Subject: Motor-driven fourth axis for small milling machines

We build machine-tool accessories. Our customers are jobbing shops that turn parts by hand between cuts and lose time and angle doing it. We want a programmable rotary indexer: it is clamped to the machine table with its spindle level, carries a 6 inch chuck or a fixture, and turns to whatever angle our separate controller commands. We expect to sell 300 a year, and the factory cost should stay under 4,000 dollars.

The work, chuck included, weighs up to 75 kg and measures up to 180 mm across. Bar of 40 mm should pass right through. The spindle must turn endlessly either way at 20 rev/min or more, and cut while turning against 100 N m. Standing still for heavy cuts, it must hold 150 N m. After power-up it must find its own zero. Play from wear must be taken up in the customer's shop without removing the spindle.

Keep it within 580 mm along the table, 310 mm high and 70 kg. It works in flood coolant and chips.

It has to fit what the shops own:
- Fixtures and chuck back plates centre on a 76 mm nose and take three M10 screws on a 147 mm circle.
- Our guide keys need a 22 mm groove under the base, parallel to the spindle, with M6 screws. Ordinary hold-down clamps do the rest.
- The controller supplies one 200 V three-phase motor of up to 1 kW, can limit its current, and has 24 V DC for signals.
- Every machine has filtered, oiled air at 5 to 6 bar on an 8 mm hose.

Two limits in our own works: our gear hobber feeds only along the axis of the work, and we cannot grind threads.

The designer's answer:

**What the brief asks of the spindle**

There are two torque cases: 100 N m while turning, and 150 N m standing still. The 75 kg work hangs in front of the nose, so the bearing must take a tilting moment as well as weight. The 40 mm bar rules out anything on the axis behind the spindle.

**1. Turning 100 N m from a 1 kW motor**

A direct-drive motor would have to make all 100 N m itself, and its price does not fit a 4,000 dollar indexer. A single-start worm on a 90-tooth wheel does it with a stock servo of 4.8 N m and 2000 rpm.

- Speed: 2000 / 90 = 22.2 rev/min.
- The lead angle is 3.5 degrees. With friction of 0.1 the worm is about 36% efficient, so the motor needs 100 / 90 / 0.36 = 3.1 N m.
- At that lead angle and friction the load cannot drive the worm back.

**2. Where the motor goes**

The worm lies under the wheel, 55 mm above the table. A 130 mm motor flange in line with it would reach 10 mm below the table. Laid on top of the 233 mm body, it would make 363 mm against the 310 allowed.

So the motor lies beside the body, parallel to the worm and 49 mm higher, and drives it through two equal 34-tooth spur gears. Its axis also lies 13 mm further forward than the worm's. Without that offset, the flange would touch the cover's back wall.

The sockets sit in a box at the back. On the end plate they would leave only 47 mm of the 580 for an M23 plug and its cable.

**3. One bearing, and a nose that comes off**

The clamp fills the rear of the body, so there is no room for a second spindle bearing. A single preloaded crossed roller bearing, 80 x 120 x 16, takes weight, thrust and tilt, and leaves a 44 mm bore.

The 172 mm nose flange is a separate piece. Made in one with the spindle, it would cover the screws of the bearing retainer. It centres on a 72 mm stub, is driven by a pin, and is drawn on from behind by six long M5 screws.

**4. Holding 150 N m without pushing the spindle**

A shoe pressed on the wheel would push the spindle sideways. Instead, an air piston pinches thin spring-steel discs, fast on the spindle, against a shoulder in the body. The rims flex and the spindle stays put.

The piston works between diameters of 160 and 106 mm, which is 113 cm². At 5 bar that gives 5.6 kN, less about 0.7 kN for the return springs. With friction of 0.1 in oil:

| Discs | Rubbing faces | Torque |
|---|---|---|
| 1 | 2 | 71 N m |
| 2 | 4 | 142 N m |
| 3 | 6 | 213 N m |

Three discs are needed. Flexing them uses some of the force, and I estimate about 185 N m remains. Two plates between the discs slide on three dowels. The piston's full stroke is 0.9 mm. At 6 bar the rear cover carries 7.2 kN, or 0.9 kN on each of its eight M5 screws.

**5. Taking up wear**

A worm with two different leads, shifted endways, would need its two flanks held true to each other, which is hard without thread grinding. Instead the worm runs in a tube bored 1.5 mm off centre. Rolling the tube 12 degrees lifts the worm 0.3 mm and takes up 0.23 mm of play. Two screws at the back roll it.

Lifting the worm also closes the spur mesh, so the motor hangs on a plate that slides on a jack screw.

**6. Finding zero**

A steel dog on the wheel passes an inductive sensor once a turn, at a gap of 1 mm. The motor then stops on its encoder's zero. Nothing limits rotation.

**7. Swing, table and coolant**

The centre height is 135 mm. The body is cut back to 200 mm diameter round the work, and 180 mm work leaves 30 mm above the clamping ledge for the user's clamps. Worm, wheel and gears share one oil bath. Lip seals at both ends of the spindle and O-rings on the covers keep oil in and coolant out.

**Making, at 300 a year**

- **Body and rear cover:** sand-cast grey iron. Cores form the oil rooms. The body has 1 degree of draft and stock on its machined faces, and both its axes are bored in one set-up.
- **Spindle:** turned from 42CrMo4 bar and ground.
- **Worm wheel:** aluminium bronze. Our hobber cannot cut a throated wheel, so the teeth are milled on five axes with a 1.5 mm ball cutter, which sets their round roots.
- **Worm:** 31CrMoV9, thread chased, nitrided and polished, as we cannot grind it.
- **Eccentric tube:** ductile iron, turned and bored off centre.
- **Spur gears:** 16MnCr5, hobbed and case-hardened.
- **Side plate and motor plate:** milled from steel plate.
- **Discs and brake plates:** laser cut; the plates' notches for the dowels are milled.
- **Motor cover and rear box:** 2 mm sheet, laser cut, bent and welded, with no press tools to pay for.
- **Bought:** servo, bearings, seals, valve, pressure switch, sensor, sockets and fasteners.

**Assembly**

1. Slide the eccentric tube into the body and fit its clamp.
2. Pass the spindle with its bearing in from the front, then fit the retainer.
3. Fit the wheel with its dog from the back, then the locknut.
4. Screw the worm into mesh, fit its nut and gear, and set the play.
5. Fit the disc stack, compression ring, nose flange, then the rear cover with piston and springs.
6. Fit the worm end cover and side plate, then the motor on its plate, and set the spur mesh.
7. Fit sensor, pressure switch, valve and wiring, then the motor cover, sockets and end plate.
8. Fill with oil, fit the filler plug, breather, index mark, nameplate and eye bolt, and run in.

**Check against the brief**

| Target | Verdict |
|---|---|
| 580 mm long | Met: 516 mm, oil window to tie-rod ends |
| 310 mm high | Met: 273 mm |
| 70 kg | Met by estimate: about 60 kg, to be weighed |
| 180 mm work | Met: 200 mm clear |
| 40 mm bar | Met: 44 mm bore throughout |
| 20 rev/min, endless | Met: 22.2 rev/min, no stops |
| 100 N m turning | 3.1 of 4.8 N m by calculation; the drive's heat, about 0.4 kW at full speed, to be worked out, then tested |
| 150 N m held | About 185 N m by estimate; to be tested, as it rests on friction at the rims and in the disc hubs. The hubs' eight M5 screws need 6.5 kN each at friction 0.1; their tightening is to be set |
| 75 kg work | To be tested at the nose, once the tilting moment is checked against the bearing's rating |
| Finds zero | To be tested for repeatability |
| Wear taken up in the shop | Met: the spindle stays in |
| Coolant and chips | To be tested |
| Nose, M10 circle, key groove, air hose | Met: 76, 147, 22 and 8 mm; M6 key screws |
| Controller supply | Met: 200 V, 1 kW motor; 24 V valve and switches. Open: the encoder's 5 V and data link, to be agreed with you |
| 4,000 dollars | Not costed: parts and wheel milling are to be priced. A stock servo with a worm drive, a single main bearing and untooled sheet serve it |

**Weak spots**

- The controller must hold the motor to 4.8 N m. That puts 4.8 × 90 × 0.36 = 156 N m on the wheel and about 340 MPa on its teeth, still to be checked against the bronze's limit.
- Milling the wheel takes over three hours by estimate, about four times what a shop with a suitable hobber would need.
- If the air fails the clamp opens and only the worm holds. The pressure switch reports it only below 3.5 bar, where about 110 N m of hold is left. It must be set above 4.3 bar, and you must say whether its signal can stop the cut.
- Taking up wear means draining the oil and removing the worm end cover and motor cover.
- The sockets stand 69 mm behind the body.

design.py (build123d, millimetres) builds the pieces and their assembly, and ends with product, the parts list, where each made piece names the folder of its shop programs. Its other words: bodies: what moves as one, the first standing still; joins: how the copies of a body hold; joints: a tree, each at 0 in the pose drawn; stops: copies that meet at the end of a range; couples: gears, screws, belts and cables; springs: their two ends; order: each copy with the way it comes from, and how far; show: about six seconds of the product at work; stands: false if it is held, hung or bolted down; mounted: what a wall, door or bench holds; bends: pressed aside as the other moves; carries: the load of its use; yearly: how many are made in a year; spec: the ratings, loads, sizes and flows of such a product; harnesses: wires and cables with their ends, holds and runs, cut to length. Part 1 of 3:

FILE: design.py
"""Programmable rotary indexer: servo motor, spur pair, 90:1 worm drive, air disc clamp."""
from math import acos, asin, cos, degrees, dist, hypot, pi, radians, sin, sqrt, tan

from build123d import *


# Stations along the spindle count forward from the body's back; along the worm they are x.
# Sections are (diameter, station[, chamfer]); outlines are (u, v[, corner radius]).

# Metric screws
PITCH = {3: 0.5, 4: 0.7, 5: 0.8, 6: 1, 8: 1.25, 10: 1.5}
CORE = {3: 2.5, 4: 3.3, 5: 4.2, 6: 5, 8: 6.8, 10: 8.5}
CLEAR = {3: 3.4, 4: 4.5, 5: 5.5, 6: 6.6, 8: 9}
COUNTERBORE = {4: (8, 4.5), 5: (9.5, 5.5), 8: (14.5, 9)}
THREAD_DEPTH = {3: 7, 4: 10, 5: 11, 6: 12, 8: 19, 10: 21}
G18, G14, G12 = (9.73, 0.907), (13.16, 1.337), (20.96, 1.814)  # ISO 228 pipe threads: diameter, pitch
G18_CORE = 8.8
EDGE_BREAK = 0.4  # chamfer on the cut edges that a hand meets

# Body
CENTRE_HEIGHT = 135
BODY_LEFT, BODY_RIGHT, BODY_TOP, BODY_FRONT = -106, 115, 233, 106
BODY_CORNER, DRAFT, STOCK = 12, 1, 3
FLANGE_X, FLANGE_FRONT, PAD_WIDTH = 84, 123, 60
BOSS_D, BOSS_FRONT, SWING_D = 178, 114, 200
FOOT_RIGHT, FOOT_FRONT, FOOT_TOP, RIB_INSIDE = 101, 170, 23, 79
RIB_TOP, RIB_SLOPE = 82, [(78, 119, 15), (52, 143, 15)]  # height, station, radius
LEDGE_BACK, LEDGE_TOP = 149, 15
FOOT_SLOT = (100, 31, 5, -126)  # length, width, corner, y
TOP_SLOT, TOP_SLOT_FLOOR = (142, 21, 4, -44), 221
POCKET_SIDE, POCKET_DEPTH = [(66, 17.5, 7), (66, 53, 7), (26, 36, 40)], 24
GROOVE_WIDTH, GROOVE_DEPTH, KEY_SCREWS = 22, 5, (-13, -158)  # the user fits stepped keys that suit the table's T-slots
EYE_AT, EYE_SEAT_D, EYE_TURN = (51, -78, 231), 22, 107
CHAMBER = [(-90, -48, 15), (92, -48, 15), (92, 17, 15), (66, 62, 15), (0, 75, 15), (-90, 75, 15)]
SUMP = [(-50, 15, 10), (56, 15, 10), (56, 56, 10), (-50, 56, 10)]
CHAMBER_BACK, CHAMBER_FRONT, SUMP_FRONT = 44, 78, 94
FILLER_STATION, BREATHER_AT, DRAIN_AT, DRAIN_PORT, DRAIN_D, RETURN_Z, RETURN_D = 47.5, (-58, -45), (-90, 15), 14, 8, 21.5, 6  # oil ways
NIPPLE_WELL, GREASE_WAY_D = (12, 11), 3
LEAD_IN, LEAD_IN_ANGLE = 1.5, 30  # at the mouths of bores for O-rings and the main bearing
PORT_SEAL = (14, 1.5)  # seat of a 10 x 2 O-ring

# Index mark and nameplate
BLOCK_WIDTH, BLOCK_BACK, BLOCK_FRONT, BLOCK_FLOOR, BLOCK_HEIGHT, BLOCK_CORNER = 50, 85, 117, 222, 9, 7
BLOCK_SCREWS = [(-19, -96), (19, -96)]
INDEX_WIDTH, INDEX_SCREWS = 46, [(-18, 4), (18, 4)]
LABEL_SHEET, TICK_LENGTH = 1, 4
NAMEPLATE, NAMEPLATE_AT, RIVET_D, RIVET_DEPTH = (80, 40), (53, 190), 2, 6
RIVETS = [(u, v) for u in (-36, 36) for v in (-16, 16)]

# Spindle line
BORE, NOSE_D, NOSE_END = 44, 76, 150
ADAPTER_D, ADAPTER_BACK, ADAPTER_FACE, TICKS, TICK_CIRCLE, TICK_D = 172, 116, 135, 72, 172.6, 1
STEP_D, CHUCK_CIRCLE = 130, 147  # 3 x M10 hold a fixture or a chuck's back plate, which centres on the nose
COLLAR_D, COLLAR_BACK, SHOULDER_D = 110, 102, 90
STUB_D, STUB_END, ADAPTER_THREAD = 72, 111, 17  # the adapter centres in the collar by a ground stub
BEARING_BORE, BEARING_D, BEARING_BACK, BEARING_FRONT, WEB_BORE = 80, 120, 84, 100, 112  # crossed rollers 80 x 120 x 16
RETAINER_BACK, RETAINER_FLOOR = 102, 101.7  # the gap lets the retainer squeeze the outer ring
FRONT_SEAL_D, REAR_SEAL_D, SEAL_WIDTH, SEAL_PRESS = 130, 90, 8, 0.3  # rubber-cased lip seals
SEAT_D, HUB_BACK, SPINDLE_END, PILOT_D = 70, 52, 37, 48
WHEEL_KEY, WHEEL_KEY_AT = (12, 8, 28, 5, 3.3), 69.5  # DIN 6885: width, height, length, depth in shaft, in hub
WHEEL_ROOM, BRAKE_FACE, DISCS, DISC_D, DISC_SHEET, SPACER_SHEET = 140, 37.2, 3, 148, 0.8, 1
PLATE_D, PLATE_BORE, PLATE_NOTCH, PLATE_PIN_HOLE, PLATE_PIN_R, PLATE_PIN_ANGLES = 159.4, 130, 4.06, (4, 6.5), 77, (75, 225, 315)
CYLINDER_D, HUB_D, HUB_END, PISTON_BACK, PISTON_FRONT, PISTON_RIM = 160, 106, 27.5, 17, 26, 32.3
GALLERY_D, GALLERY_END = 163, 19.2  # the air enters this wider step, where the piston's O-ring passes clear of the port
COVER_D, COVER_SEAT, RING_D, SET_BACK = 186, 9, 75, 0.5
SPRING_D, SPRING_WIRE, SPRING_FREE, SPRING_FITTED, SPRING_POCKET, SPRING_SHEET = 9, 1.1, 13.5, 8.5, 9.5, 2
PIN_D, PIN_DEPTH, PIN_HOLE = 8, 9, (8.05, 7.5)
GLAND_WIDTH, GLAND_DEPTH = 4, 2.45  # grooves for 3 mm cord
RETAINER_GLAND, COVER_GLAND, PISTON_GLAND = 104, 10.5, 20.5
DISC_STATIONS = [SPINDLE_END - DISC_SHEET - i * (DISC_SHEET + SPACER_SHEET) for i in range(DISCS)]
DISC_BACK, SPIGOT_D, COVER_SPIGOT_D, PISTON_D = DISC_STATIONS[-1], CYLINDER_D - 0.06, GALLERY_D - 0.06, CYLINDER_D - 0.1
STROKE = round(BRAKE_FACE - (2 * DISCS - 1) * DISC_SHEET - PISTON_RIM, 2)  # until the pack is shut on the body

# Worm drive
MODULE, WHEEL_TEETH, WHEEL_WIDTH, CENTRES, WORM_STATION = 1.5, 90, 18, 80, 65
WORM_PITCH_D, WORM_LENGTH, WORM_GAP = 24.75, 48, 1.05  # gap: width at the thread's root
HELIX = degrees(asin(MODULE / WORM_PITCH_D))
LEAD = pi * MODULE / cos(radians(HELIX))
WORM_D, WORM_ROOT = WORM_PITCH_D + 2 * MODULE, WORM_PITCH_D - 2.5 * MODULE
WORM_START, WORM_TURNS = -6.25 * LEAD, 12  # a crest stands under the wheel's axis
WHEEL_PITCH_R, WHEEL_D, THROAT_R = LEAD * WHEEL_TEETH / 2 / pi, 139.6, WORM_PITCH_D / 2 - MODULE
ROOT_DEPTH, ROOT_ROUND = 1.4 * MODULE, 0.95  # the wheel's root under its pitch circle, and the height of its round
WHEEL_BACK, WHEEL_FRONT = WORM_STATION - WHEEL_WIDTH / 2, WORM_STATION + WHEEL_WIDTH / 2
JOURNAL, NECK_D, WORM_THREAD, WORM_END = 17, 20.5, 15, 144
NEEDLE_D, NEEDLE_SEAT, NEEDLE_WIDTH, NEEDLE_STOP_D = 25, 24.98, 20, 22  # NK17/20, pressed in against a shoulder
THRUST_D, THRUST_WIDTH, THRUST_START = 35, 10, 86  # a pair of 7003
THRUST_END = THRUST_START + 2 * THRUST_WIDTH
# rolled 12 degrees, the tube lifts the worm 0.3 and takes up 0.23 of backlash
ECCENTRIC, TUBE_D, TUBE_BORE, TUBE_END, TUBE_MOUTH_D, TUBE_SEAT = 1.5, 46, 30, -72, 56, 98
WINDOW_LENGTH, WINDOW_FLOOR, FLAT_WIDTH, FLAT_FLOOR = 86, 8, 11, 16.5
DOG_WAY_LENGTH, DOG_WAY_DEPTH = 40, 3
TUBE_FIT, TUBE_COLLAR_D, NEEDLE_END = TUBE_D - 0.04, TUBE_MOUTH_D - 0.1, TUBE_END + NEEDLE_WIDTH
TUBE_GLAND, COLLAR_GLAND = 61.5, 101  # an O-ring on each side of the adjusting screws
CLAMP_SEAT, CLAMP_D, CLAMP_BORE, CLAMP_SHEET = TUBE_END - 0.3, TUBE_MOUTH_D - 0.6, 18, 5
OIL_HOLE, OIL_HOLES, OIL_WAY = 10, (-33, 0, 33), (6, 3, 28)  # way: width, depth, length
RING_THREAD, RING_PITCH, NUT_FACE, SPANNER_SLOT = 42, 1, 117, (5, 2)
ADJUSTER_X, ADJUSTER_SPREAD, ADJUSTER_LENGTH, LOCK_RECESS = 79, 10.5, 20, (17, 9)
END_COVER_D, END_COVER_FACE, END_COVER_SEAT, END_COVER_GLAND, END_COVER_TIP = 80, -105, -96, -94, -87
END_SPIGOT_D = TUBE_MOUTH_D - 0.06
GEAR_TEETH, GEAR_START, GEAR_END, GEAR_BACKLASH, GEAR_HUB_D, GEAR_HUB_END, GRUB_X = 34, 122, 136, 0.06, 42, 150, 143
GEAR_SPACER_D, DRIVEN_HUB_D, DRIVEN_HUB_START = 23, 34, 118
WORM_KEY, WORM_KEY_AT = (5, 5, 14, 3, 2.3), 126
MOTOR_KEY, MOTOR_KEY_AT = (6, 6, 40, 3.5, 2.8), 129
SKIRT_D, SKIRT_BORE, SKIRT_BACK = 116, 104, 42  # on the wheel's back; it carries the dog round under the filler
DOG_R, DOG_TIP_R, DOG_WIDTH, DOG_SLOT, DOG_START, DOG_LUG, DOG_SPAN = 62, 69, 12, 21, 68, 6, 36  # the last three in degrees
SENSOR_ANGLE, SENSOR_STATION, SENSOR_GAP, SENSOR_LENGTH, SENSOR_SEAT_R, SENSOR_WELL = 30, 49, 1, 50, 104, 20

# Side plate and motor
PLATE_FACE, CASE_DEPTH, CASE_BOTTOM, CASE_TOP = 139, 166, 7, 273
GEAR_ROOM, CASE_SEAL_D, CASE_CORD, CASE_GLAND = 73, 80, 2.4, (3, 1.9)
MOTOR_LEAN, MOTOR_FACE, MOTOR_FLANGE, MOTOR_LENGTH = 15, 159, 12, 150
MOTOR_POWER, MOTOR_ENCODER = (78, 85), (64, 133)  # sockets: above the axis, behind the flange
MOTOR_SQUARE, MOTOR_CIRCLE, MOTOR_SPIGOT, MOTOR_SHAFT = 130, 145, (110, 6), (22, 55)  # servo 130
MOTOR_SEAT, MOTOR_GLAND, NUT_ROOM, SHAFT_ROOM = (110, 6.5), (115.6, 1.5), (32, 8), (32, 14)  # diameter, depth
GEAR_HOLE, SHIFT_SLOT, MOTOR_THREAD, MOTOR_PLATE_TOP = 58, (8.4, 6.4), 12.5, 188
JACK_X, JACK_Z, JACK_HOLE = (PLATE_FACE + MOTOR_FACE) / 2, 172, 10
MOTOR_PLATE_SIDE = [(57, 11, 4), (57, 31, 12), (65, 39, 4), (65, 169, 4), (40, MOTOR_PLATE_TOP, 4)]
AIR_AT, AIR_D, AIR_PORT_D, AIR_THREAD, EARTH_AT = (-17, 187), 5, 4, 9, (-62, 258)
HATCH_AT, HATCH = (-SENSOR_STATION, 208.5), (40, 22)  # the sensor and its socket spanner pass through it
VALVE_AT, VALVE_SIZE, COIL_LENGTH = (-98, 248), (40, 30, 28), 28
TEE_BRANCH, TEE_LENGTH, PORT_HEIGHT, SWITCH_LENGTH = 24, 28, 14, 42
PLATE_SCREWS = [(-14, 70), (-108, 20), (-16, 218), (-100, 205)]

# Motor cover
SHEET, BEND_R, CASE_END, GASKET, GASKET_FITTED, GASKET_STOP_D = 2, 3, 394, 3, 2, 8
FRAME_WIDTH, FRAME_SHEET, LUG_LENGTH, SCREW_INSET = 16, 5, 16, 11.5
ROD_START, ROD_LENGTH, WEEP_D, WEEP_INSET = 130, 275, 4, 20
BOX_X, BOX_WIDTH, BOX_TOP, BOX_DEPTH, BOX_HEIGHT = 310, 152, 272, 45, 130
POWER_AT, ENCODER_AT, SIGNAL_AT, INLET_AT = (350, 232), (350, 188), (275, 195), (275, 240)
VENT_AT = (305, 240)  # the valve's exhaust is piped out here
SOCKET_REACH, SOCKET_THREAD, INLET_REACH, TIE_AT, STUD_AT, STUD_NUT, RING_TAG = 14, 6, 24, (230, 215), (325, 168), 4.7, 0.8


def polar(radius, angle, centre=(0, 0)):
    return centre[0] + radius * cos(radians(angle)), centre[1] + radius * sin(radians(angle))


def bolt_circle(d, count, start=0, centre=(0, 0)):
    return [polar(d / 2, start + 360 * i / count, centre) for i in range(count)]


def symmetric(side, middle=0):
    return [(middle + way * u, v, radius) for way in (1, -1) for u, v, radius in side[::way]]


# Axes as (y, z), and hole patterns
WORM_AT = (-WORM_STATION, CENTRE_HEIGHT - CENTRES)
TUBE_AT = (WORM_AT[0] + ECCENTRIC, WORM_AT[1])
MOTOR_AT = polar(MODULE * GEAR_TEETH, 90 + MOTOR_LEAN, WORM_AT)
CASE_HEIGHT, CASE_AT = CASE_TOP - CASE_BOTTOM, (-CASE_DEPTH / 2, (CASE_TOP + CASE_BOTTOM) / 2)
CHUCK_HOLES = bolt_circle(CHUCK_CIRCLE, 3, 42)
RETAINER_SCREWS = bolt_circle(143, 6)
RING_HOLES = bolt_circle(57, 8, 4.5)
RING_SCREWS = RING_HOLES[::4]  # two keep the disc stack on the spindle; six go on through it into the nose adapter
ADAPTER_SCREWS = [place for place in RING_HOLES if place not in RING_SCREWS]
DRIVE_PIN = [(0, 45)]
COVER_SCREWS = bolt_circle(174, 8)
HUB_SCREWS = bolt_circle(98, 6)
SPRINGS = bolt_circle(127, 12)
PINS = bolt_circle(127, 2, 15)
PLATE_PINS = [polar(PLATE_PIN_R, angle) for angle in PLATE_PIN_ANGLES]
TUBE_SCREWS = bolt_circle(34.5, 4, 45, (-ECCENTRIC, 0))
END_COVER_SCREWS = bolt_circle(67, 4, 45)
ADJUSTERS = [(ADJUSTER_X, WORM_AT[1] + side * ADJUSTER_SPREAD) for side in (-1, 1)]
MOTOR_SCREWS = bolt_circle(MOTOR_CIRCLE, 4, 45, MOTOR_AT)
SHIFT_SCREWS = [(MOTOR_AT[0] + side * u, z) for u, z in ((49, 21), (30, 179)) for side in (-1, 1)]
JACK_AT = (MOTOR_AT[0], JACK_Z)
VALVE_HOLES, PORT_P, PORT_R = [(-12, -9), (12, 9)], (0, 0), (-12, 8)
VALVE_SCREWS = [(VALVE_AT[0] + u, VALVE_AT[1] + v) for u, v in VALVE_HOLES]
TIE_RODS = [(y, CASE_AT[1] + v) for y in (-SCREW_INSET, SCREW_INSET - CASE_DEPTH) for v in (-117, 117)]
END_SCREWS = [(y, CASE_AT[1]) for y, _ in TIE_RODS[::2]]
END_HOLES = TIE_RODS + END_SCREWS
PLATE_TAPPINGS = [(VALVE_SCREWS, 4), (TIE_RODS + [EARTH_AT], 5), (SHIFT_SCREWS, 6)]
MOTOR_PLATE = symmetric(MOTOR_PLATE_SIDE, MOTOR_AT[0])
BOX_BOTTOM = BOX_TOP - BOX_HEIGHT
BOX_HOLES = [(POWER_AT, 25.4), (ENCODER_AT, 20.4), (SIGNAL_AT, 16.4), (INLET_AT, 16.4), (VENT_AT, 16.4), (STUD_AT, CLEAR[5])]

SPINDLE_LINE = Location(Plane.XZ) * Pos(0, CENTRE_HEIGHT)
SIDE = Location(Plane.YZ)
WORM_LINE, TUBE_LINE, MOTOR_LINE = SIDE * Pos(*WORM_AT), SIDE * Pos(*TUBE_AT), SIDE * Pos(*MOTOR_AT)
SENSOR_LINE = Pos(0, -SENSOR_STATION, CENTRE_HEIGHT) * Rot(Y=90 - SENSOR_ANGLE)
NAME_SEAT = Pos(BODY_LEFT, STOCK) * Rot(Z=DRAFT - 90) * Rot(X=90) * Pos(STOCK) * Pos(*NAMEPLATE_AT)
SENSOR_WAY, NAME_WAY = (list(Plane(place).z_dir) for place in (SENSOR_LINE, NAME_SEAT))
BOX_WALL = Location(Plane.XZ.offset(-BOX_DEPTH))
FRONT, FLIP = Location(Plane.XZ), Rot(X=180)
DOG_LINE = Pos(Z=FILLER_STATION) * Rot(X=-90)
NIPPLE_MOUTH = Pos(0, -(BEARING_BACK + BEARING_FRONT) / 2, BLOCK_FLOOR)
NIPPLE_SEAT = NIPPLE_MOUTH * Pos(Z=-NIPPLE_WELL[1])
FILLER, BREATHER, DRAIN = Pos(0, -FILLER_STATION, TOP_SLOT_FLOOR), Pos(*BREATHER_AT, TOP_SLOT_FLOOR), SIDE * Pos(*DRAIN_AT, BODY_LEFT) * FLIP
UP, DOWN = (Align.CENTER, Align.CENTER, Align.MIN), (Align.CENTER, Align.CENTER, Align.MAX)


def on(frame, points, level=0, facing=Rot()):
    return [frame * Pos(u, v, level) * facing for u, v in points]


def block_corners(play, front):
    half = BLOCK_WIDTH / 2 + play
    return [(-half, -front), (half, -front), (half, play - BLOCK_BACK, BLOCK_CORNER), (-half, play - BLOCK_BACK, BLOCK_CORNER)]


BLOCK, BLOCK_SEAT = block_corners(0, BLOCK_FRONT), block_corners(0.1, BLOCK_FRONT + 10)

# The body's round cuts: mouth (the cut runs along its -z), size, depth
REAR_MOUTH, FRONT_MOUTH = SPINDLE_LINE * FLIP, SPINDLE_LINE * Pos(Z=BOSS_FRONT)
RIGHT_MOUTH, LEFT_MOUTH = TUBE_LINE * Pos(Z=BODY_RIGHT), TUBE_LINE * Pos(Z=BODY_LEFT) * FLIP
BODY_BORES = [(REAR_MOUTH, WEB_BORE, BOSS_FRONT), (REAR_MOUTH, WHEEL_ROOM, WHEEL_FRONT + 2), (REAR_MOUTH, CYLINDER_D, BRAKE_FACE),
              (REAR_MOUTH, GALLERY_D, GALLERY_END), (REAR_MOUTH, COVER_D + 1, COVER_SEAT),
              (FRONT_MOUTH, BEARING_D, BOSS_FRONT - BEARING_BACK), (FRONT_MOUTH, CYLINDER_D, BOSS_FRONT - RETAINER_FLOOR),
              (RIGHT_MOUTH, TUBE_D, BODY_RIGHT - BODY_LEFT), (RIGHT_MOUTH, TUBE_MOUTH_D, BODY_RIGHT - TUBE_SEAT),
              (LEFT_MOUTH, TUBE_MOUTH_D, CLAMP_SEAT - BODY_LEFT), (LEFT_MOUTH, END_COVER_D, END_COVER_SEAT - BODY_LEFT)]
BODY_LEAD_INS = [(REAR_MOUTH * Pos(Z=-COVER_SEAT), GALLERY_D), (REAR_MOUTH * Pos(Z=-GALLERY_END), CYLINDER_D),
                 (FRONT_MOUTH, CYLINDER_D), (SPINDLE_LINE * Pos(Z=RETAINER_FLOOR), BEARING_D), (RIGHT_MOUTH, TUBE_MOUTH_D),
                 (TUBE_LINE * Pos(Z=TUBE_SEAT), TUBE_D), (TUBE_LINE * Pos(Z=END_COVER_SEAT) * FLIP, TUBE_MOUTH_D)]
BODY_RECESSES = [(MOTOR_LINE * Pos(Z=BODY_RIGHT), *SHAFT_ROOM), (Pos(*EYE_AT) * Pos(Z=2), EYE_SEAT_D, 2),
                 (NIPPLE_MOUTH, *NIPPLE_WELL), (SENSOR_LINE * Pos(Z=SENSOR_SEAT_R + 36), SENSOR_WELL, 36),
                 *[(mouth, *LOCK_RECESS) for mouth in on(FRONT, ADJUSTERS, 0, FLIP)]]
BODY_DRILLINGS = [(on(SIDE, [AIR_AT], BODY_RIGHT), AIR_D, 40), (on(SIDE, [AIR_AT], BODY_RIGHT - 40), AIR_PORT_D, 16),
                  (on(NAME_SEAT, RIVETS), RIVET_D, RIVET_DEPTH), ([NIPPLE_SEAT], GREASE_WAY_D, 18),
                  ([DRAIN * Pos(Z=-DRAIN_PORT)], DRAIN_D, 50),
                  (on(SIDE, [(WORM_AT[0], RETURN_Z)], BODY_RIGHT), RETURN_D, 64)]  # the gear case drains into the sump
BODY_DOWELS = on(SPINDLE_LINE, PLATE_PINS, BRAKE_FACE, FLIP)
BODY_TAPPINGS = [(on(SPINDLE_LINE, COVER_SCREWS, COVER_SEAT, FLIP), 5), (on(SPINDLE_LINE, RETAINER_SCREWS, RETAINER_FLOOR), 5),
                 (on(TUBE_LINE, END_COVER_SCREWS, END_COVER_SEAT, FLIP), 5), (on(SIDE, PLATE_SCREWS, BODY_RIGHT), 8),
                 (on(Pos(), BLOCK_SCREWS, BLOCK_FLOOR), 4), ([Pos(*EYE_AT)], 10)]
BODY_PORTS = [(on(FRONT, ADJUSTERS, LOCK_RECESS[1], FLIP), (6, 1), 40), ([SENSOR_LINE * Pos(Z=SENSOR_SEAT_R)], (8, 1), 36),
              ([Pos(0, y, GROOVE_DEPTH) * FLIP for y in KEY_SCREWS], (6, 1), 18), ([NIPPLE_SEAT], (6, 1), 10),
              ([FILLER], G14, 20), ([BREATHER], G18, 22), ([DRAIN], G18, DRAIN_PORT)]


def gland(d, start, way=1):
    """An O-ring groove in a section: way 1 on a rising outside, -1 on a falling bore."""
    root, end = d - 2 * way * GLAND_DEPTH, start + way * GLAND_WIDTH
    return [(d, start), (root, start), (root, end), (d, end)]


SPINDLE = [(PILOT_D, SPINDLE_END), (SEAT_D, SPINDLE_END, 1.5), (SEAT_D, HUB_BACK - 1), (SEAT_D - 3, HUB_BACK - 1),
           (SEAT_D - 3, HUB_BACK + 3), (SEAT_D, HUB_BACK + 3), (SEAT_D, BEARING_BACK + 0.5),
           (BEARING_BORE + 0.01, BEARING_BACK + 0.5, 0.5), (BEARING_BORE + 0.01, BEARING_FRONT), (SHOULDER_D, BEARING_FRONT),
           (SHOULDER_D, COLLAR_BACK), (COLLAR_D, COLLAR_BACK, 1), (COLLAR_D, ADAPTER_BACK, 1.5), (STUB_D, ADAPTER_BACK, 0.8),
           (STUB_D, STUB_END - 0.5), (BORE, STUB_END - 0.5), (BORE, SPINDLE_END + 4), (PILOT_D, SPINDLE_END + 4)]
ADAPTER = [(BORE, STUB_END, 0.5), (STUB_D - 0.01, STUB_END, 0.5), (STUB_D - 0.01, ADAPTER_BACK), (ADAPTER_D, ADAPTER_BACK, EDGE_BREAK),
           (ADAPTER_D, ADAPTER_FACE, 3.5), (STEP_D, ADAPTER_FACE), (STEP_D, ADAPTER_FACE + 1, EDGE_BREAK), (NOSE_D, ADAPTER_FACE + 1),
           (NOSE_D, NOSE_END, 2.5), (BORE, NOSE_END, 1)]
RETAINER = [(WEB_BORE, BEARING_FRONT), (BEARING_D - 0.2, BEARING_FRONT), (BEARING_D - 0.2, RETAINER_BACK),
            (SPIGOT_D, RETAINER_BACK, 0.5), *gland(SPIGOT_D, RETAINER_GLAND), (SPIGOT_D, BOSS_FRONT, 0.5),
            (FRONT_SEAL_D, BOSS_FRONT, 0.5), (FRONT_SEAL_D, BOSS_FRONT - SEAL_WIDTH), (WEB_BORE, BOSS_FRONT - SEAL_WIDTH)]
WHEEL = [(SEAT_D + 0.02, HUB_BACK, 0.5), (SKIRT_BORE, HUB_BACK), (SKIRT_BORE, SKIRT_BACK, 0.5), (SKIRT_D, SKIRT_BACK, 0.5),
         (SKIRT_D, WHEEL_BACK), (WHEEL_D, WHEEL_BACK), (WHEEL_D, WHEEL_FRONT), (SHOULDER_D, WHEEL_FRONT),
         (SHOULDER_D, BEARING_BACK, 0.5), (SEAT_D + 0.02, BEARING_BACK, 0.5)]
RING = [(BORE, SET_BACK, 0.5), (RING_D, SET_BACK, 1), (RING_D, DISC_BACK, 0.5), (PILOT_D - 0.04, DISC_BACK),
        (PILOT_D - 0.04, SPINDLE_END + 3, 0.5), (BORE, SPINDLE_END + 3)]
PISTON = [(HUB_D, PISTON_BACK, 1), (HUB_D + 10, PISTON_BACK), (HUB_D + 10, PISTON_BACK + 1), (PISTON_D, PISTON_BACK + 1, 1),
          *gland(PISTON_D, PISTON_GLAND), (PISTON_D, PISTON_FRONT + 4, 1), (DISC_D, PISTON_FRONT + 4),
          (DISC_D, PISTON_RIM), (WHEEL_ROOM, PISTON_RIM), (WHEEL_ROOM, PISTON_FRONT),
          (HUB_D, PISTON_FRONT, 0.5), *gland(HUB_D, PISTON_GLAND + GLAND_WIDTH, -1)]
COVER = [(RING_D + 2, SET_BACK, 0.5), (COVER_D, SET_BACK, 0.5), (COVER_D, COVER_SEAT), (COVER_SPIGOT_D, COVER_SEAT),
         *gland(COVER_SPIGOT_D, COVER_GLAND), (COVER_SPIGOT_D, PISTON_BACK, 1), (HUB_D - 0.1, PISTON_BACK),
         (HUB_D - 0.1, HUB_END, 0.8), (REAR_SEAL_D, HUB_END, 0.5), (REAR_SEAL_D, HUB_END - SEAL_WIDTH), (RING_D + 2, HUB_END - SEAL_WIDTH)]
TUBE = [(0, TUBE_END), (TUBE_FIT, TUBE_END, 1), *gland(TUBE_FIT, TUBE_GLAND), (TUBE_FIT, TUBE_SEAT), (TUBE_COLLAR_D, TUBE_SEAT, 0.5),
        *gland(TUBE_COLLAR_D, COLLAR_GLAND), (TUBE_COLLAR_D, BODY_RIGHT, 0.5), (0, BODY_RIGHT)]
TUBE_HOLLOW = [(0, TUBE_END), (NEEDLE_SEAT + 1, TUBE_END), (NEEDLE_SEAT, TUBE_END + 1), (NEEDLE_SEAT, NEEDLE_END),
               (NEEDLE_STOP_D, NEEDLE_END), (NEEDLE_STOP_D, NEEDLE_END + 3), (TUBE_BORE, NEEDLE_END + 3),
               (TUBE_BORE, THRUST_START), (THRUST_D, THRUST_START), (THRUST_D, THRUST_END - 0.5), (RING_THREAD + 0.5, THRUST_END - 0.5),
               (RING_THREAD + 0.5, THRUST_END + 1.5), (RING_THREAD, THRUST_END + 1.5), (RING_THREAD, BODY_RIGHT), (0, BODY_RIGHT)]
WORM = [(0, TUBE_END), (JOURNAL - 0.03, TUBE_END, 1), (JOURNAL - 0.03, TUBE_END + 22), (NECK_D, TUBE_END + 22),
        (NECK_D, -WORM_LENGTH / 2), (WORM_D, -WORM_LENGTH / 2, 2), (WORM_D, WORM_LENGTH / 2, 2), (NECK_D, WORM_LENGTH / 2),
        (NECK_D, THRUST_START), (JOURNAL + 0.01, THRUST_START), (JOURNAL + 0.01, THRUST_END), (JOURNAL - 0.02, THRUST_END),
        (JOURNAL - 0.02, GEAR_END - 2), (WORM_THREAD - 1.6, GEAR_END - 2), (WORM_THREAD - 1.6, GEAR_END), (WORM_THREAD, GEAR_END),
        (WORM_THREAD, WORM_END, 1), (0, WORM_END)]
BEARING_NUT = [(TUBE_BORE, THRUST_END), (RING_THREAD, THRUST_END, 0.8), (RING_THREAD, NUT_FACE, 0.8), (TUBE_BORE, NUT_FACE)]
END_COVER = [(G12[0], END_COVER_FACE), (END_COVER_D - 0.4, END_COVER_FACE, EDGE_BREAK), (END_COVER_D - 0.4, END_COVER_SEAT, 0.5),
             (END_SPIGOT_D, END_COVER_SEAT), *gland(END_SPIGOT_D, END_COVER_GLAND), (END_SPIGOT_D, END_COVER_TIP, 1), (G12[0], END_COVER_TIP)]
GEAR_D = MODULE * (GEAR_TEETH + 2)
GEAR_SPACER = [(JOURNAL, THRUST_END, 0.3), (GEAR_SPACER_D, THRUST_END, 0.3), (GEAR_SPACER_D, DRIVEN_HUB_START), (JOURNAL, DRIVEN_HUB_START)]
DRIVEN_GEAR = [(JOURNAL, DRIVEN_HUB_START, 0.5), (DRIVEN_HUB_D, DRIVEN_HUB_START, 0.5), (DRIVEN_HUB_D, GEAR_START), (GEAR_D, GEAR_START),
               (GEAR_D, GEAR_END), (JOURNAL, GEAR_END)]
MOTOR_GEAR = [(MOTOR_SHAFT[0], GEAR_START, 0.5), (GEAR_D, GEAR_START), (GEAR_D, GEAR_END), (GEAR_HUB_D, GEAR_END),
              (GEAR_HUB_D, GEAR_HUB_END, 0.5), (MOTOR_SHAFT[0], GEAR_HUB_END)]


# ---- Sketches and features that several pieces share

def chamfered(section):
    """The (radius, station) corners of a section, with its chamfers cut."""
    corners, points = [(p[0] / 2, p[1]) for p in section], []
    for i, here in enumerate(corners):
        if len(section[i]) == 2:
            points.append(here)
            continue
        for other in (corners[i - 1], corners[(i + 1) % len(corners)]):
            points.append(tuple(a + (b - a) * section[i][2] / dist(here, other) for a, b in zip(here, other)))
    return points


def outline(points):
    with BuildSketch() as sketch:
        with BuildLine():
            Polyline([p[:2] for p in points], close=True)
        make_face()
        for u, v, radius in (p for p in points if len(p) == 3):
            fillet(sketch.vertices().sort_by_distance((u, v, 0))[0], radius)
    return sketch.sketch


def turn(section, mode=Mode.ADD):
    revolve(Plane.XZ * outline(chamfered(section)), Axis.Z, mode=mode)


def top(points, level):
    return Locations(on(Pos(), points, level))


def underside(points, level):
    return Locations(on(Pos(), points, level, FLIP))


def drill(d, depth):
    Cylinder(d / 2, depth, align=DOWN, mode=Mode.SUBTRACT)


def drill_depth(size, depth=None):
    return (depth or THREAD_DEPTH[size]) + 2.5 * PITCH[size]


def tap(size, depth=None):
    drill(size, depth or THREAD_DEPTH[size])
    drill(CORE[size], drill_depth(size, depth))


def counterbore(size, depth):
    drill(CLEAR[size], depth)
    drill(*COUNTERBORE[size])


def break_mouth(d):
    Cone(d / 2, d / 2 + EDGE_BREAK, EDGE_BREAK, align=DOWN, mode=Mode.SUBTRACT)


def dowel_hole(d, depth):
    drill(d, depth)
    drill(d - 0.2, depth + 0.5)


def key_rim(key, shaft_d, station):
    return Plane.YZ.offset(shaft_d / 2) * Pos(0, station) * Rot(Z=90) * key_outline(key[2], key[0])


def keyseat(key, shaft_d, station):
    extrude(key_rim(key, shaft_d, station), -key[3], mode=Mode.SUBTRACT)


def key_outline(length, width):
    with BuildSketch() as sketch:
        SlotOverall(length, width)
    return sketch.sketch


def keyway(key, bore):
    Box(bore / 2 + key[4], key[0], 400, align=(Align.MIN, Align.CENTER, Align.CENTER), mode=Mode.SUBTRACT)


def tooth_gap(teeth, backlash):
    """The first gap of a 20 degree involute gear that has a tooth on +x."""
    pitch_r = MODULE * teeth / 2
    base_r = pitch_r * cos(radians(20))

    def involute(r):
        return tan(acos(base_r / r)) - acos(base_r / r) if r > base_r else 0

    def flank(side):
        half = pi / 2 / teeth + backlash / 2 / pitch_r - involute(pitch_r)
        radii = [pitch_r + k * MODULE for k in (-1.25, -0.9, -0.5, 0, 0.5, 1.1)]
        return [polar(r, 180 / teeth + side * degrees(half + involute(r))) for r in radii]

    return gap_between(flank(1), flank(-1))


def wheel_gap(offset):
    """The worm wheel's first gap, at an offset from its middle plane: there the worm's section rolls on it as a rack.
    The root is a full round of about R 0.8, for the 1.5 ball cutter that stands in for a radially fed hob"""
    worm_r, slope, rise = WORM_PITCH_D / 2, tan(radians(20)), LEAD / 2 / pi
    tip = sqrt((worm_r + ROOT_DEPTH) ** 2 - offset ** 2)
    crest, foot = tip - ROOT_ROUND, min(CENTRES - WHEEL_D / 2, tip - 1.3 * ROOT_ROUND)

    def contact(side, height):
        r = hypot(height, offset)
        along = side * (LEAD / 4 - (r - worm_r) * slope) + rise * asin(offset / r)
        reach = (height - worm_r) / (side * slope * height / r + rise * offset / r ** 2)  # from the pitch point
        return Vector(CENTRES - height, reach).rotate(Axis.Z, 180 / WHEEL_TEETH + degrees((along - reach) / WHEEL_PITCH_R))

    left, right = ([contact(side, crest + (foot - crest) * i / 4) for i in range(5)] for side in (1, -1))
    return Pos(Z=WORM_STATION + offset) * gap_between(left, right, (left[0] + right[0]).normalized() * (CENTRES - tip))


def gap_between(left_flank, right_flank, root=None):
    with BuildSketch() as gap:
        with BuildLine():
            left, right = Spline(left_flank), Spline(right_flank)
            if root is None:
                Line(left @ 0, right @ 0)
            else:
                arc = ThreePointArc(left @ 0, root, right @ 0, mode=Mode.PRIVATE)
                Spline([arc @ (i / 4) for i in range(5)])
            Line(left @ 1, right @ 1)
        make_face()
    return gap.face()


def slot_corners(length, width, corner, y):
    return [(u * length / 2, y + v * width / 2, corner) for u, v in ((-1, -1), (1, -1), (1, 1), (-1, 1))]


def gear_room(width):
    """The oval round both spur gears."""
    with BuildSketch() as sketch:
        SlotCenterPoint((Vector(WORM_AT) + Vector(MOTOR_AT)) / 2, MOTOR_AT, width)
    return sketch.sketch


def case_outline(inset=0, corner=BEND_R + SHEET):
    """The motor cover's section, as (y, z)."""
    front, low, high = inset - CASE_DEPTH, CASE_BOTTOM + inset, CASE_TOP - inset
    return outline([(front, low, corner), (-inset, low, 1), (-inset, high, 1), (front, high, corner)])


def channel(width, depth):
    """A U of bent sheet, its back on the x axis and its legs toward +y."""
    outer, inner = width / 2, width / 2 - SHEET
    return outline([(-outer, depth), (-outer, 0, BEND_R + SHEET), (outer, 0, BEND_R + SHEET), (outer, depth),
                    (inner, depth), (inner, SHEET, BEND_R), (-inner, SHEET, BEND_R), (-inner, depth)])


# ---- Body

def body_casting():
    """The outside as cast, with stock on back, base, motor side, ledge and boss. It is built lying on its back."""
    far, root = 250, BODY_FRONT - 5
    lean = (root + STOCK) * tan(radians(DRAFT))
    left, high, right, low = BODY_LEFT + lean, BODY_TOP - lean, BODY_RIGHT + 2 * STOCK, -2 * STOCK
    with BuildPart() as foot:
        ribs = outline([(left, low + lean), (FOOT_RIGHT, low + lean), (FOOT_RIGHT, far), (RIB_INSIDE, far),
                        (RIB_INSIDE, FOOT_TOP, 5), (-RIB_INSIDE, FOOT_TOP, 5), (-RIB_INSIDE, far), (left, far)])
        extrude(Plane.XY.offset(root) * ribs, 80, taper=DRAFT)
        slope = outline([(-far, root), (RIB_TOP, root), *RIB_SLOPE, (LEDGE_TOP + STOCK, LEDGE_BACK),
                         (LEDGE_TOP + STOCK - 1, FOOT_FRONT), (-far, FOOT_FRONT)])
        extrude(Plane.YZ * slope, far, both=True, mode=Mode.INTERSECT)
        fillet([foot.edges().sort_by_distance((x, 35, LEDGE_BACK))[0] for x in (left, RIB_INSIDE, FOOT_RIGHT)], 3)
    with BuildPart() as casting:
        plan = outline([(-far, -STOCK), (far, -STOCK), (far, FLANGE_FRONT), (FLANGE_X + 11, FLANGE_FRONT, 10),
                        (FLANGE_X, BODY_FRONT, 14), (-far, BODY_FRONT)])
        extrude(Plane.XZ * plan, far, both=True)
        back = outline([(BODY_LEFT, low), (right, low), (right, BODY_TOP), (BODY_LEFT, BODY_TOP, BODY_CORNER)])
        extrude(Plane.XY.offset(-STOCK) * back, FOOT_FRONT, taper=DRAFT, mode=Mode.INTERSECT)
        fillet(casting.edges().sort_by_distance((0, BODY_TOP, BODY_FRONT))[0], 4)
        add(foot)
        fillet(casting.edges().sort_by_distance((0, FOOT_TOP, BODY_FRONT))[0], 3)
        # boss round the spindle, and the pad of the index block
        r, face = BOSS_D / 2, BOSS_FRONT + STOCK
        boss = outline([(0, root), (r + 4.5, root), (r + 4.5, BODY_FRONT), (r, BODY_FRONT, 4), (r - 0.5, face), (0, face)])
        revolve(Pos(0, CENTRE_HEIGHT) * FRONT * boss, Axis((0, CENTRE_HEIGHT, 0), (0, 0, 1)))
        pad = outline([(-PAD_WIDTH / 2, high - 20), (PAD_WIDTH / 2, high - 20), (PAD_WIDTH / 2, high, 3), (-PAD_WIDTH / 2, high, 3)])
        extrude(Plane.XY.offset(root) * pad, face - root, taper=DRAFT)
    return FRONT * casting.part


def body_pocket():
    """The cored clamp pocket in the back."""
    with BuildPart() as pocket:
        extrude(Plane.XY.offset(-STOCK) * outline(symmetric(POCKET_SIDE)), POCKET_DEPTH + STOCK, taper=DRAFT)
        fillet(pocket.faces().sort_by(Axis.Z)[-1].edges(), 3)
    return FRONT * pocket.part


def body_chamber():
    """The cored oil room round the worm wheel"""
    with BuildPart() as chamber:
        extrude(Plane.XY.offset(CHAMBER_BACK) * outline(CHAMBER), CHAMBER_FRONT - CHAMBER_BACK)
        fillet(chamber.edges().filter_by(Plane.XY), 5)
    return SPINDLE_LINE * chamber.part


def body_sump():
    """The cored oil bath under the worm"""
    with BuildPart() as sump:
        extrude(Plane.XY.offset(CHAMBER_BACK) * outline(SUMP), SUMP_FRONT - CHAMBER_BACK)
        fillet(sump.edges().filter_by(Plane.XY), 5)
    return FRONT * sump.part


def body_relief():
    """A cored ring with sloped sides, which takes the tube's O-ring past the adjusting screws' holes"""
    flank = [(0, 13), (TUBE_D - 8, 13), (TUBE_D + 5, 4)]
    return TUBE_LINE * turned([(d, ADJUSTER_X - way * u) for way in (1, -1) for d, u in flank[::way]])


def make_body():
    casting, cored = body_casting(), [body_chamber(), body_sump(), body_relief(), body_pocket()]
    with BuildPart() as body:
        add(casting)
        add(cored, mode=Mode.SUBTRACT)
        # base, back, motor side, boss and clamping ledge
        split(bisect_by=Plane.XY)
        split(bisect_by=Plane.XZ)
        split(bisect_by=Plane.YZ.offset(BODY_RIGHT), keep=Keep.BOTTOM)
        with Locations(SPINDLE_LINE * Pos(Z=BOSS_FRONT) * FLIP):
            drill(SWING_D, 40)
        with Locations((0, -LEDGE_BACK, LEDGE_TOP)):
            Box(300, 30, 20, align=(Align.CENTER, Align.MAX, Align.MIN), mode=Mode.SUBTRACT)
        # key groove, bolt slot, clamp slot, seat of the index block
        Box(GROOVE_WIDTH, 3 * FOOT_FRONT, GROOVE_DEPTH, align=UP, mode=Mode.SUBTRACT)
        extrude(outline(slot_corners(*FOOT_SLOT)), FOOT_TOP + 5, mode=Mode.SUBTRACT)
        extrude(Plane.XY.offset(TOP_SLOT_FLOOR) * outline(slot_corners(*TOP_SLOT)), 20, mode=Mode.SUBTRACT)
        extrude(Plane.XY.offset(BLOCK_FLOOR) * outline(BLOCK_SEAT), 20, mode=Mode.SUBTRACT)
        for mouth, d, depth in BODY_BORES + BODY_RECESSES:
            with Locations(mouth):
                drill(d, depth)
        for mouth, d in BODY_LEAD_INS:
            with Locations(mouth):
                Cone(d / 2, d / 2 + LEAD_IN * tan(radians(LEAD_IN_ANGLE)), LEAD_IN, align=DOWN, mode=Mode.SUBTRACT)
        with Locations(BODY_DOWELS):
            drill(*PLATE_PIN_HOLE)
        for mouths, d, depth in BODY_DRILLINGS:
            with Locations(mouths):
                drill(d, depth)
                with Locations((0, 0, -depth)):  # the drill's point
                    Cone(0, d / 2, 0.3 * d, align=DOWN, mode=Mode.SUBTRACT)
        for mouths, size in BODY_TAPPINGS:
            with Locations(mouths):
                tap(size)
        for mouths, (d, _), depth in BODY_PORTS:
            with Locations(mouths):
                drill(d, depth)
        # edge breaks: round back, base, ledge, toe and boss, and at the mouths of both slots, the end cover's seat and the drain
        back, ledge, toe, boss = (body.faces().sort_by_distance(place)[0] for place in (
            (0, 0, BODY_TOP - 2), (0, 2 - FOOT_FRONT, LEDGE_TOP), (0, -FOOT_FRONT, LEDGE_TOP - 2), (0, -BOSS_FRONT, BLOCK_FLOOR - 2)))
        rims = [body.edges().sort_by_distance(place)[0] for place in (
            (TOP_SLOT[0] / 2, TOP_SLOT[3], BODY_TOP), (FOOT_SLOT[0] / 2, FOOT_SLOT[3], FOOT_TOP),
            (LEFT_MOUTH * Pos(END_COVER_D / 2)).position, DRAIN.position)]
        chamfer([*back.edges(), *body.edges().group_by(Axis.Z)[0], *ledge.edges().sort_by(Axis.Y)[:-1], *toe.edges(),
                 *boss.outer_wire().edges(), *rims], EDGE_BREAK)
    return body.part


def make_index_block():
    with BuildPart() as block:
        extrude(outline(BLOCK), BLOCK_HEIGHT)
        with top(BLOCK_SCREWS, BLOCK_HEIGHT):
            counterbore(4, BLOCK_HEIGHT)
        with Locations(on(FRONT, INDEX_SCREWS, BLOCK_FRONT)):
            tap(3)
    return block.part


def make_index_plate():
    with BuildPart() as plate:
        with BuildSketch():
            Rectangle(INDEX_WIDTH, 2 * BLOCK_HEIGHT)
            with Locations((0, CENTRE_HEIGHT - BLOCK_FLOOR)):
                Circle(ADAPTER_D / 2 + 1, mode=Mode.SUBTRACT)
            with Locations(INDEX_SCREWS):
                Circle(CLEAR[3] / 2, mode=Mode.SUBTRACT)
        extrude(amount=LABEL_SHEET)
        with Locations((0, 0, LABEL_SHEET)):  # zero tick
            Box(0.2, 2 * TICK_LENGTH, 0.3, align=DOWN, mode=Mode.SUBTRACT)
    return plate.part


def make_nameplate():
    with BuildPart() as plate:
        with BuildSketch():
            RectangleRounded(*NAMEPLATE, 2)
            with Locations(RIVETS):
                Circle(RIVET_D / 2 + 0.15, mode=Mode.SUBTRACT)
        extrude(amount=LABEL_SHEET)
    return plate.part


# ---- Spindle

def make_spindle():
    with BuildPart() as spindle:
        turn(SPINDLE)
        with top(ADAPTER_SCREWS, STUB_END):
            drill(CLEAR[5], STUB_END - SPINDLE_END)
        with top(DRIVE_PIN, ADAPTER_BACK):
            dowel_hole(*PIN_HOLE)
        with underside(RING_SCREWS, SPINDLE_END):
            tap(5)
        keyseat(WHEEL_KEY, SEAT_D, WHEEL_KEY_AT)
    return spindle.part


def make_nose_adapter():
    with BuildPart() as adapter:
        turn(ADAPTER)
        with top(CHUCK_HOLES, ADAPTER_FACE):
            drill(10, ADAPTER_FACE - ADAPTER_BACK)
            break_mouth(10)
        with underside(ADAPTER_SCREWS, STUB_END):
            tap(5, ADAPTER_THREAD)
        with underside(DRIVE_PIN, ADAPTER_BACK):
            dowel_hole(PIN_D, PIN_DEPTH)
        with underside(bolt_circle(TICK_CIRCLE, TICKS), ADAPTER_BACK):  # a tick each 5 degrees
            drill(TICK_D, TICK_LENGTH)
    return adapter.part


def make_bearing_retainer():
    with BuildPart() as retainer:
        turn(RETAINER)
        with top(RETAINER_SCREWS, BOSS_FRONT):
            counterbore(5, BOSS_FRONT - RETAINER_BACK)
    return retainer.part


def make_worm_wheel():
    """Throated, with flanks that envelop the worm: the teeth bear along lines across the face, about 270 MPa at 100 N m."""
    sections = [wheel_gap((WHEEL_WIDTH + 1) * i / 6) for i in range(-3, 4)]
    gap = loft(sections)
    with BuildPart() as wheel:
        turn(WHEEL)
        with Locations((0, 0, WORM_STATION)):
            Torus(CENTRES, THROAT_R, mode=Mode.SUBTRACT)
        keyway(WHEEL_KEY, SEAT_D)
        with Locations(DOG_LINE * Pos(Z=SKIRT_D / 2)):  # M4 for the dog
            drill(4, (SKIRT_D - SKIRT_BORE) / 2 + 1)
        with PolarLocations(0, WHEEL_TEETH):
            add(gap, mode=Mode.SUBTRACT)
    return wheel.part


def dog_outline():
    with BuildSketch() as sketch:
        with BuildLine():
            seat = CenterArc((0, 0), SKIRT_D / 2, DOG_START, DOG_SPAN)
            lug = CenterArc((0, 0), DOG_TIP_R, DOG_START, DOG_LUG)
            strap = CenterArc((0, 0), DOG_R, DOG_START + DOG_LUG, DOG_SPAN - DOG_LUG)
            Line(seat @ 0, lug @ 0)
            Line(lug @ 1, strap @ 0)
            Line(strap @ 1, seat @ 1)
        make_face()
        fillet(sketch.vertices().sort_by_distance(strap @ 0)[0], 4.5)
    return sketch.sketch


def dog_slot():
    return DOG_LINE * Pos(Z=DOG_R) * key_outline(DOG_SLOT, CLEAR[4])


def make_home_dog():
    """It slides 7.6 each way under a radial screw, which a key reaches through the filler."""
    with BuildPart() as dog:
        extrude(Plane.XY.offset(SKIRT_BACK) * dog_outline(), DOG_WIDTH, dir=(0, 0, 1))
        extrude(dog_slot(), -6, mode=Mode.SUBTRACT)
    return dog.part


def make_compression_ring():
    with BuildPart() as ring:
        turn(RING)
        with underside(RING_HOLES, SET_BACK):
            counterbore(5, DISC_BACK)
            break_mouth(COUNTERBORE[5][0])
    return ring.part


# ---- Clamp

def pierced_ring(outer, inner, sheet, screws, size):
    with BuildPart() as ring:
        with BuildSketch():
            Circle(outer / 2)
            Circle(inner / 2, mode=Mode.SUBTRACT)
            with Locations(screws):
                Circle(CLEAR[size] / 2, mode=Mode.SUBTRACT)
        extrude(amount=sheet)
    return ring.part


def make_brake_disc():
    return pierced_ring(DISC_D, PILOT_D + 0.3, DISC_SHEET, RING_HOLES, 5)


def make_disc_spacer():
    return pierced_ring(SEAT_D, PILOT_D + 0.3, SPACER_SHEET, RING_HOLES, 5)


def plate_notches():
    return [Rot(Z=angle) * Pos(CYLINDER_D / 2) * key_outline(CYLINDER_D - DISC_D - 1, PLATE_NOTCH) for angle in PLATE_PIN_ANGLES]


def make_brake_plate():
    """It stands between two discs, and slides on three dowels in milled notches."""
    notches = plate_notches()
    with BuildPart() as plate:
        with BuildSketch():
            Circle(PLATE_D / 2)
            Circle(PLATE_BORE / 2, mode=Mode.SUBTRACT)
            add(notches, mode=Mode.SUBTRACT)
        extrude(amount=DISC_SHEET)
    return plate.part


def make_spring_plate():
    return pierced_ring(WHEEL_ROOM - 2, RING_D + 7, SPRING_SHEET, HUB_SCREWS, 4)


def make_return_spring():
    return sleeve(SPRING_D - 2 * SPRING_WIRE, SPRING_D, SPRING_FITTED)


def make_clamp_piston():
    with BuildPart() as piston:
        turn(PISTON)
        with top(SPRINGS, HUB_END):
            drill(SPRING_POCKET, SPRING_FITTED)
        with underside(PINS, PISTON_BACK):
            dowel_hole(*PIN_HOLE)
    return piston.part

def make_rear_cover():
    with BuildPart() as cover:
        turn(COVER)
        with underside(COVER_SCREWS, SET_BACK):
            counterbore(5, COVER_SEAT)
            break_mouth(COUNTERBORE[5][0])
        with top(HUB_SCREWS, HUB_END):
            tap(4)
        with top(PINS, PISTON_BACK):
            dowel_hole(PIN_D, PIN_DEPTH)
    return cover.part


# ---- Worm drive

def make_worm_shaft():
    """One start, right hand; the straight 20 degree flanks are chased, nitrided and polished in place of thread grinding"""
    start, depth = WORM_START + LEAD / 2, 2.5 * MODULE
    root, crest = WORM_GAP / 2, WORM_GAP / 2 + depth * tan(radians(20))
    r = WORM_ROOT / 2
    section = Plane.XZ * outline([(r, start - root), (r + depth, start - crest), (r + depth, start + crest), (r, start + root)])
    groove = sweep(section, Helix(LEAD, LEAD, r, center=(0, 0, start)), is_frenet=True)
    with BuildPart() as worm:
        turn(WORM)
        with Locations(Pos(Z=WORM_END), Pos(Z=TUBE_END) * FLIP):  # centre holes
            Cone(0, 3 * tan(pi / 6), 3, align=DOWN, mode=Mode.SUBTRACT)
        keyseat(WORM_KEY, JOURNAL, WORM_KEY_AT)
        for i in range(WORM_TURNS):
            add(Pos(Z=i * LEAD) * groove, mode=Mode.SUBTRACT)
    return worm.part


def make_eccentric_tube():
    hollow = turned(TUBE_HOLLOW)
    with BuildPart() as tube:
        turn(TUBE)
        add(Pos(-ECCENTRIC) * hollow, mode=Mode.SUBTRACT)
        with Locations((0, WINDOW_FLOOR)):  # window for the wheel
            Box(TUBE_D, TUBE_D, WINDOW_LENGTH, align=(Align.CENTER, Align.MIN, Align.CENTER), mode=Mode.SUBTRACT)
        with Locations((0, WINDOW_FLOOR - DOG_WAY_DEPTH)):  # way for the home dog: this wall rises as the worm is let down
            Box(TUBE_D, TUBE_D, DOG_WAY_LENGTH, align=(Align.MIN, Align.MIN, Align.CENTER), mode=Mode.SUBTRACT)
        with Locations((FLAT_FLOOR, 0, ADJUSTER_X)):  # flat for the adjusting screws
            Box(TUBE_D, TUBE_D, FLAT_WIDTH, align=(Align.MIN, Align.CENTER, Align.CENTER), mode=Mode.SUBTRACT)
        with Locations([FRONT * Pos(0, x, TUBE_D / 2) for x in OIL_HOLES]):  # oil from the sump to the worm, and to the oil window
            drill(OIL_HOLE, TUBE_D / 2)
        extrude(FRONT * Pos(0, TUBE_END, TUBE_D / 2) * Rot(Z=90) * key_outline(2 * OIL_WAY[2], OIL_WAY[0]), -OIL_WAY[1], mode=Mode.SUBTRACT)
        with underside(TUBE_SCREWS, TUBE_END):
            tap(4)
    return tube.part


def make_tube_clamp():
    """Under the worm end cover: its screws draw the tube's collar home, and it rolls with the tube when they are slack."""
    with BuildPart() as clamp:
        with BuildSketch():
            Circle(CLAMP_D / 2)
            with Locations((-ECCENTRIC, 0)):
                Circle(CLAMP_BORE / 2, mode=Mode.SUBTRACT)
            with Locations((0, -CLAMP_D / 2)):  # oil to the window
                SlotOverall(OIL_HOLE + OIL_WAY[0], OIL_WAY[0], rotation=90, mode=Mode.SUBTRACT)
            with Locations(TUBE_SCREWS):
                Circle(CLEAR[4] / 2, mode=Mode.SUBTRACT)
        extrude(amount=CLAMP_SHEET)
    return clamp.part


def make_bearing_nut():
    with BuildPart() as nut:
        turn(BEARING_NUT)
        with Locations((0, 0, NUT_FACE)):
            Box(2 * RING_THREAD, *SPANNER_SLOT, align=DOWN, mode=Mode.SUBTRACT)
    return nut.part


def make_worm_end_cover():
    with BuildPart() as cover:
        turn(END_COVER)
        with underside(END_COVER_SCREWS, END_COVER_FACE):
            counterbore(5, END_COVER_SEAT - END_COVER_FACE)
            break_mouth(COUNTERBORE[5][0])
    return cover.part


def spur_teeth():
    gap = Plane.XY.offset(GEAR_START) * tooth_gap(GEAR_TEETH, GEAR_BACKLASH)
    extrude([Rot(Z=360 * i / GEAR_TEETH) * gap for i in range(GEAR_TEETH)], GEAR_END - GEAR_START, dir=(0, 0, 1), mode=Mode.SUBTRACT)


def make_gear_spacer():
    return turned(GEAR_SPACER)


def make_driven_gear():
    with BuildPart() as gear:
        turn(DRIVEN_GEAR)
        keyway(WORM_KEY, JOURNAL)
        spur_teeth()
    return gear.part


def make_motor_gear():
    with BuildPart() as gear:
        turn(MOTOR_GEAR)
        keyway(MOTOR_KEY, MOTOR_SHAFT[0])
        with Locations(SIDE * Pos(0, GRUB_X, GEAR_HUB_D / 2)):  # M5 set screw over the key
            drill(5, GEAR_HUB_D / 2)
        spur_teeth()
    return gear.part
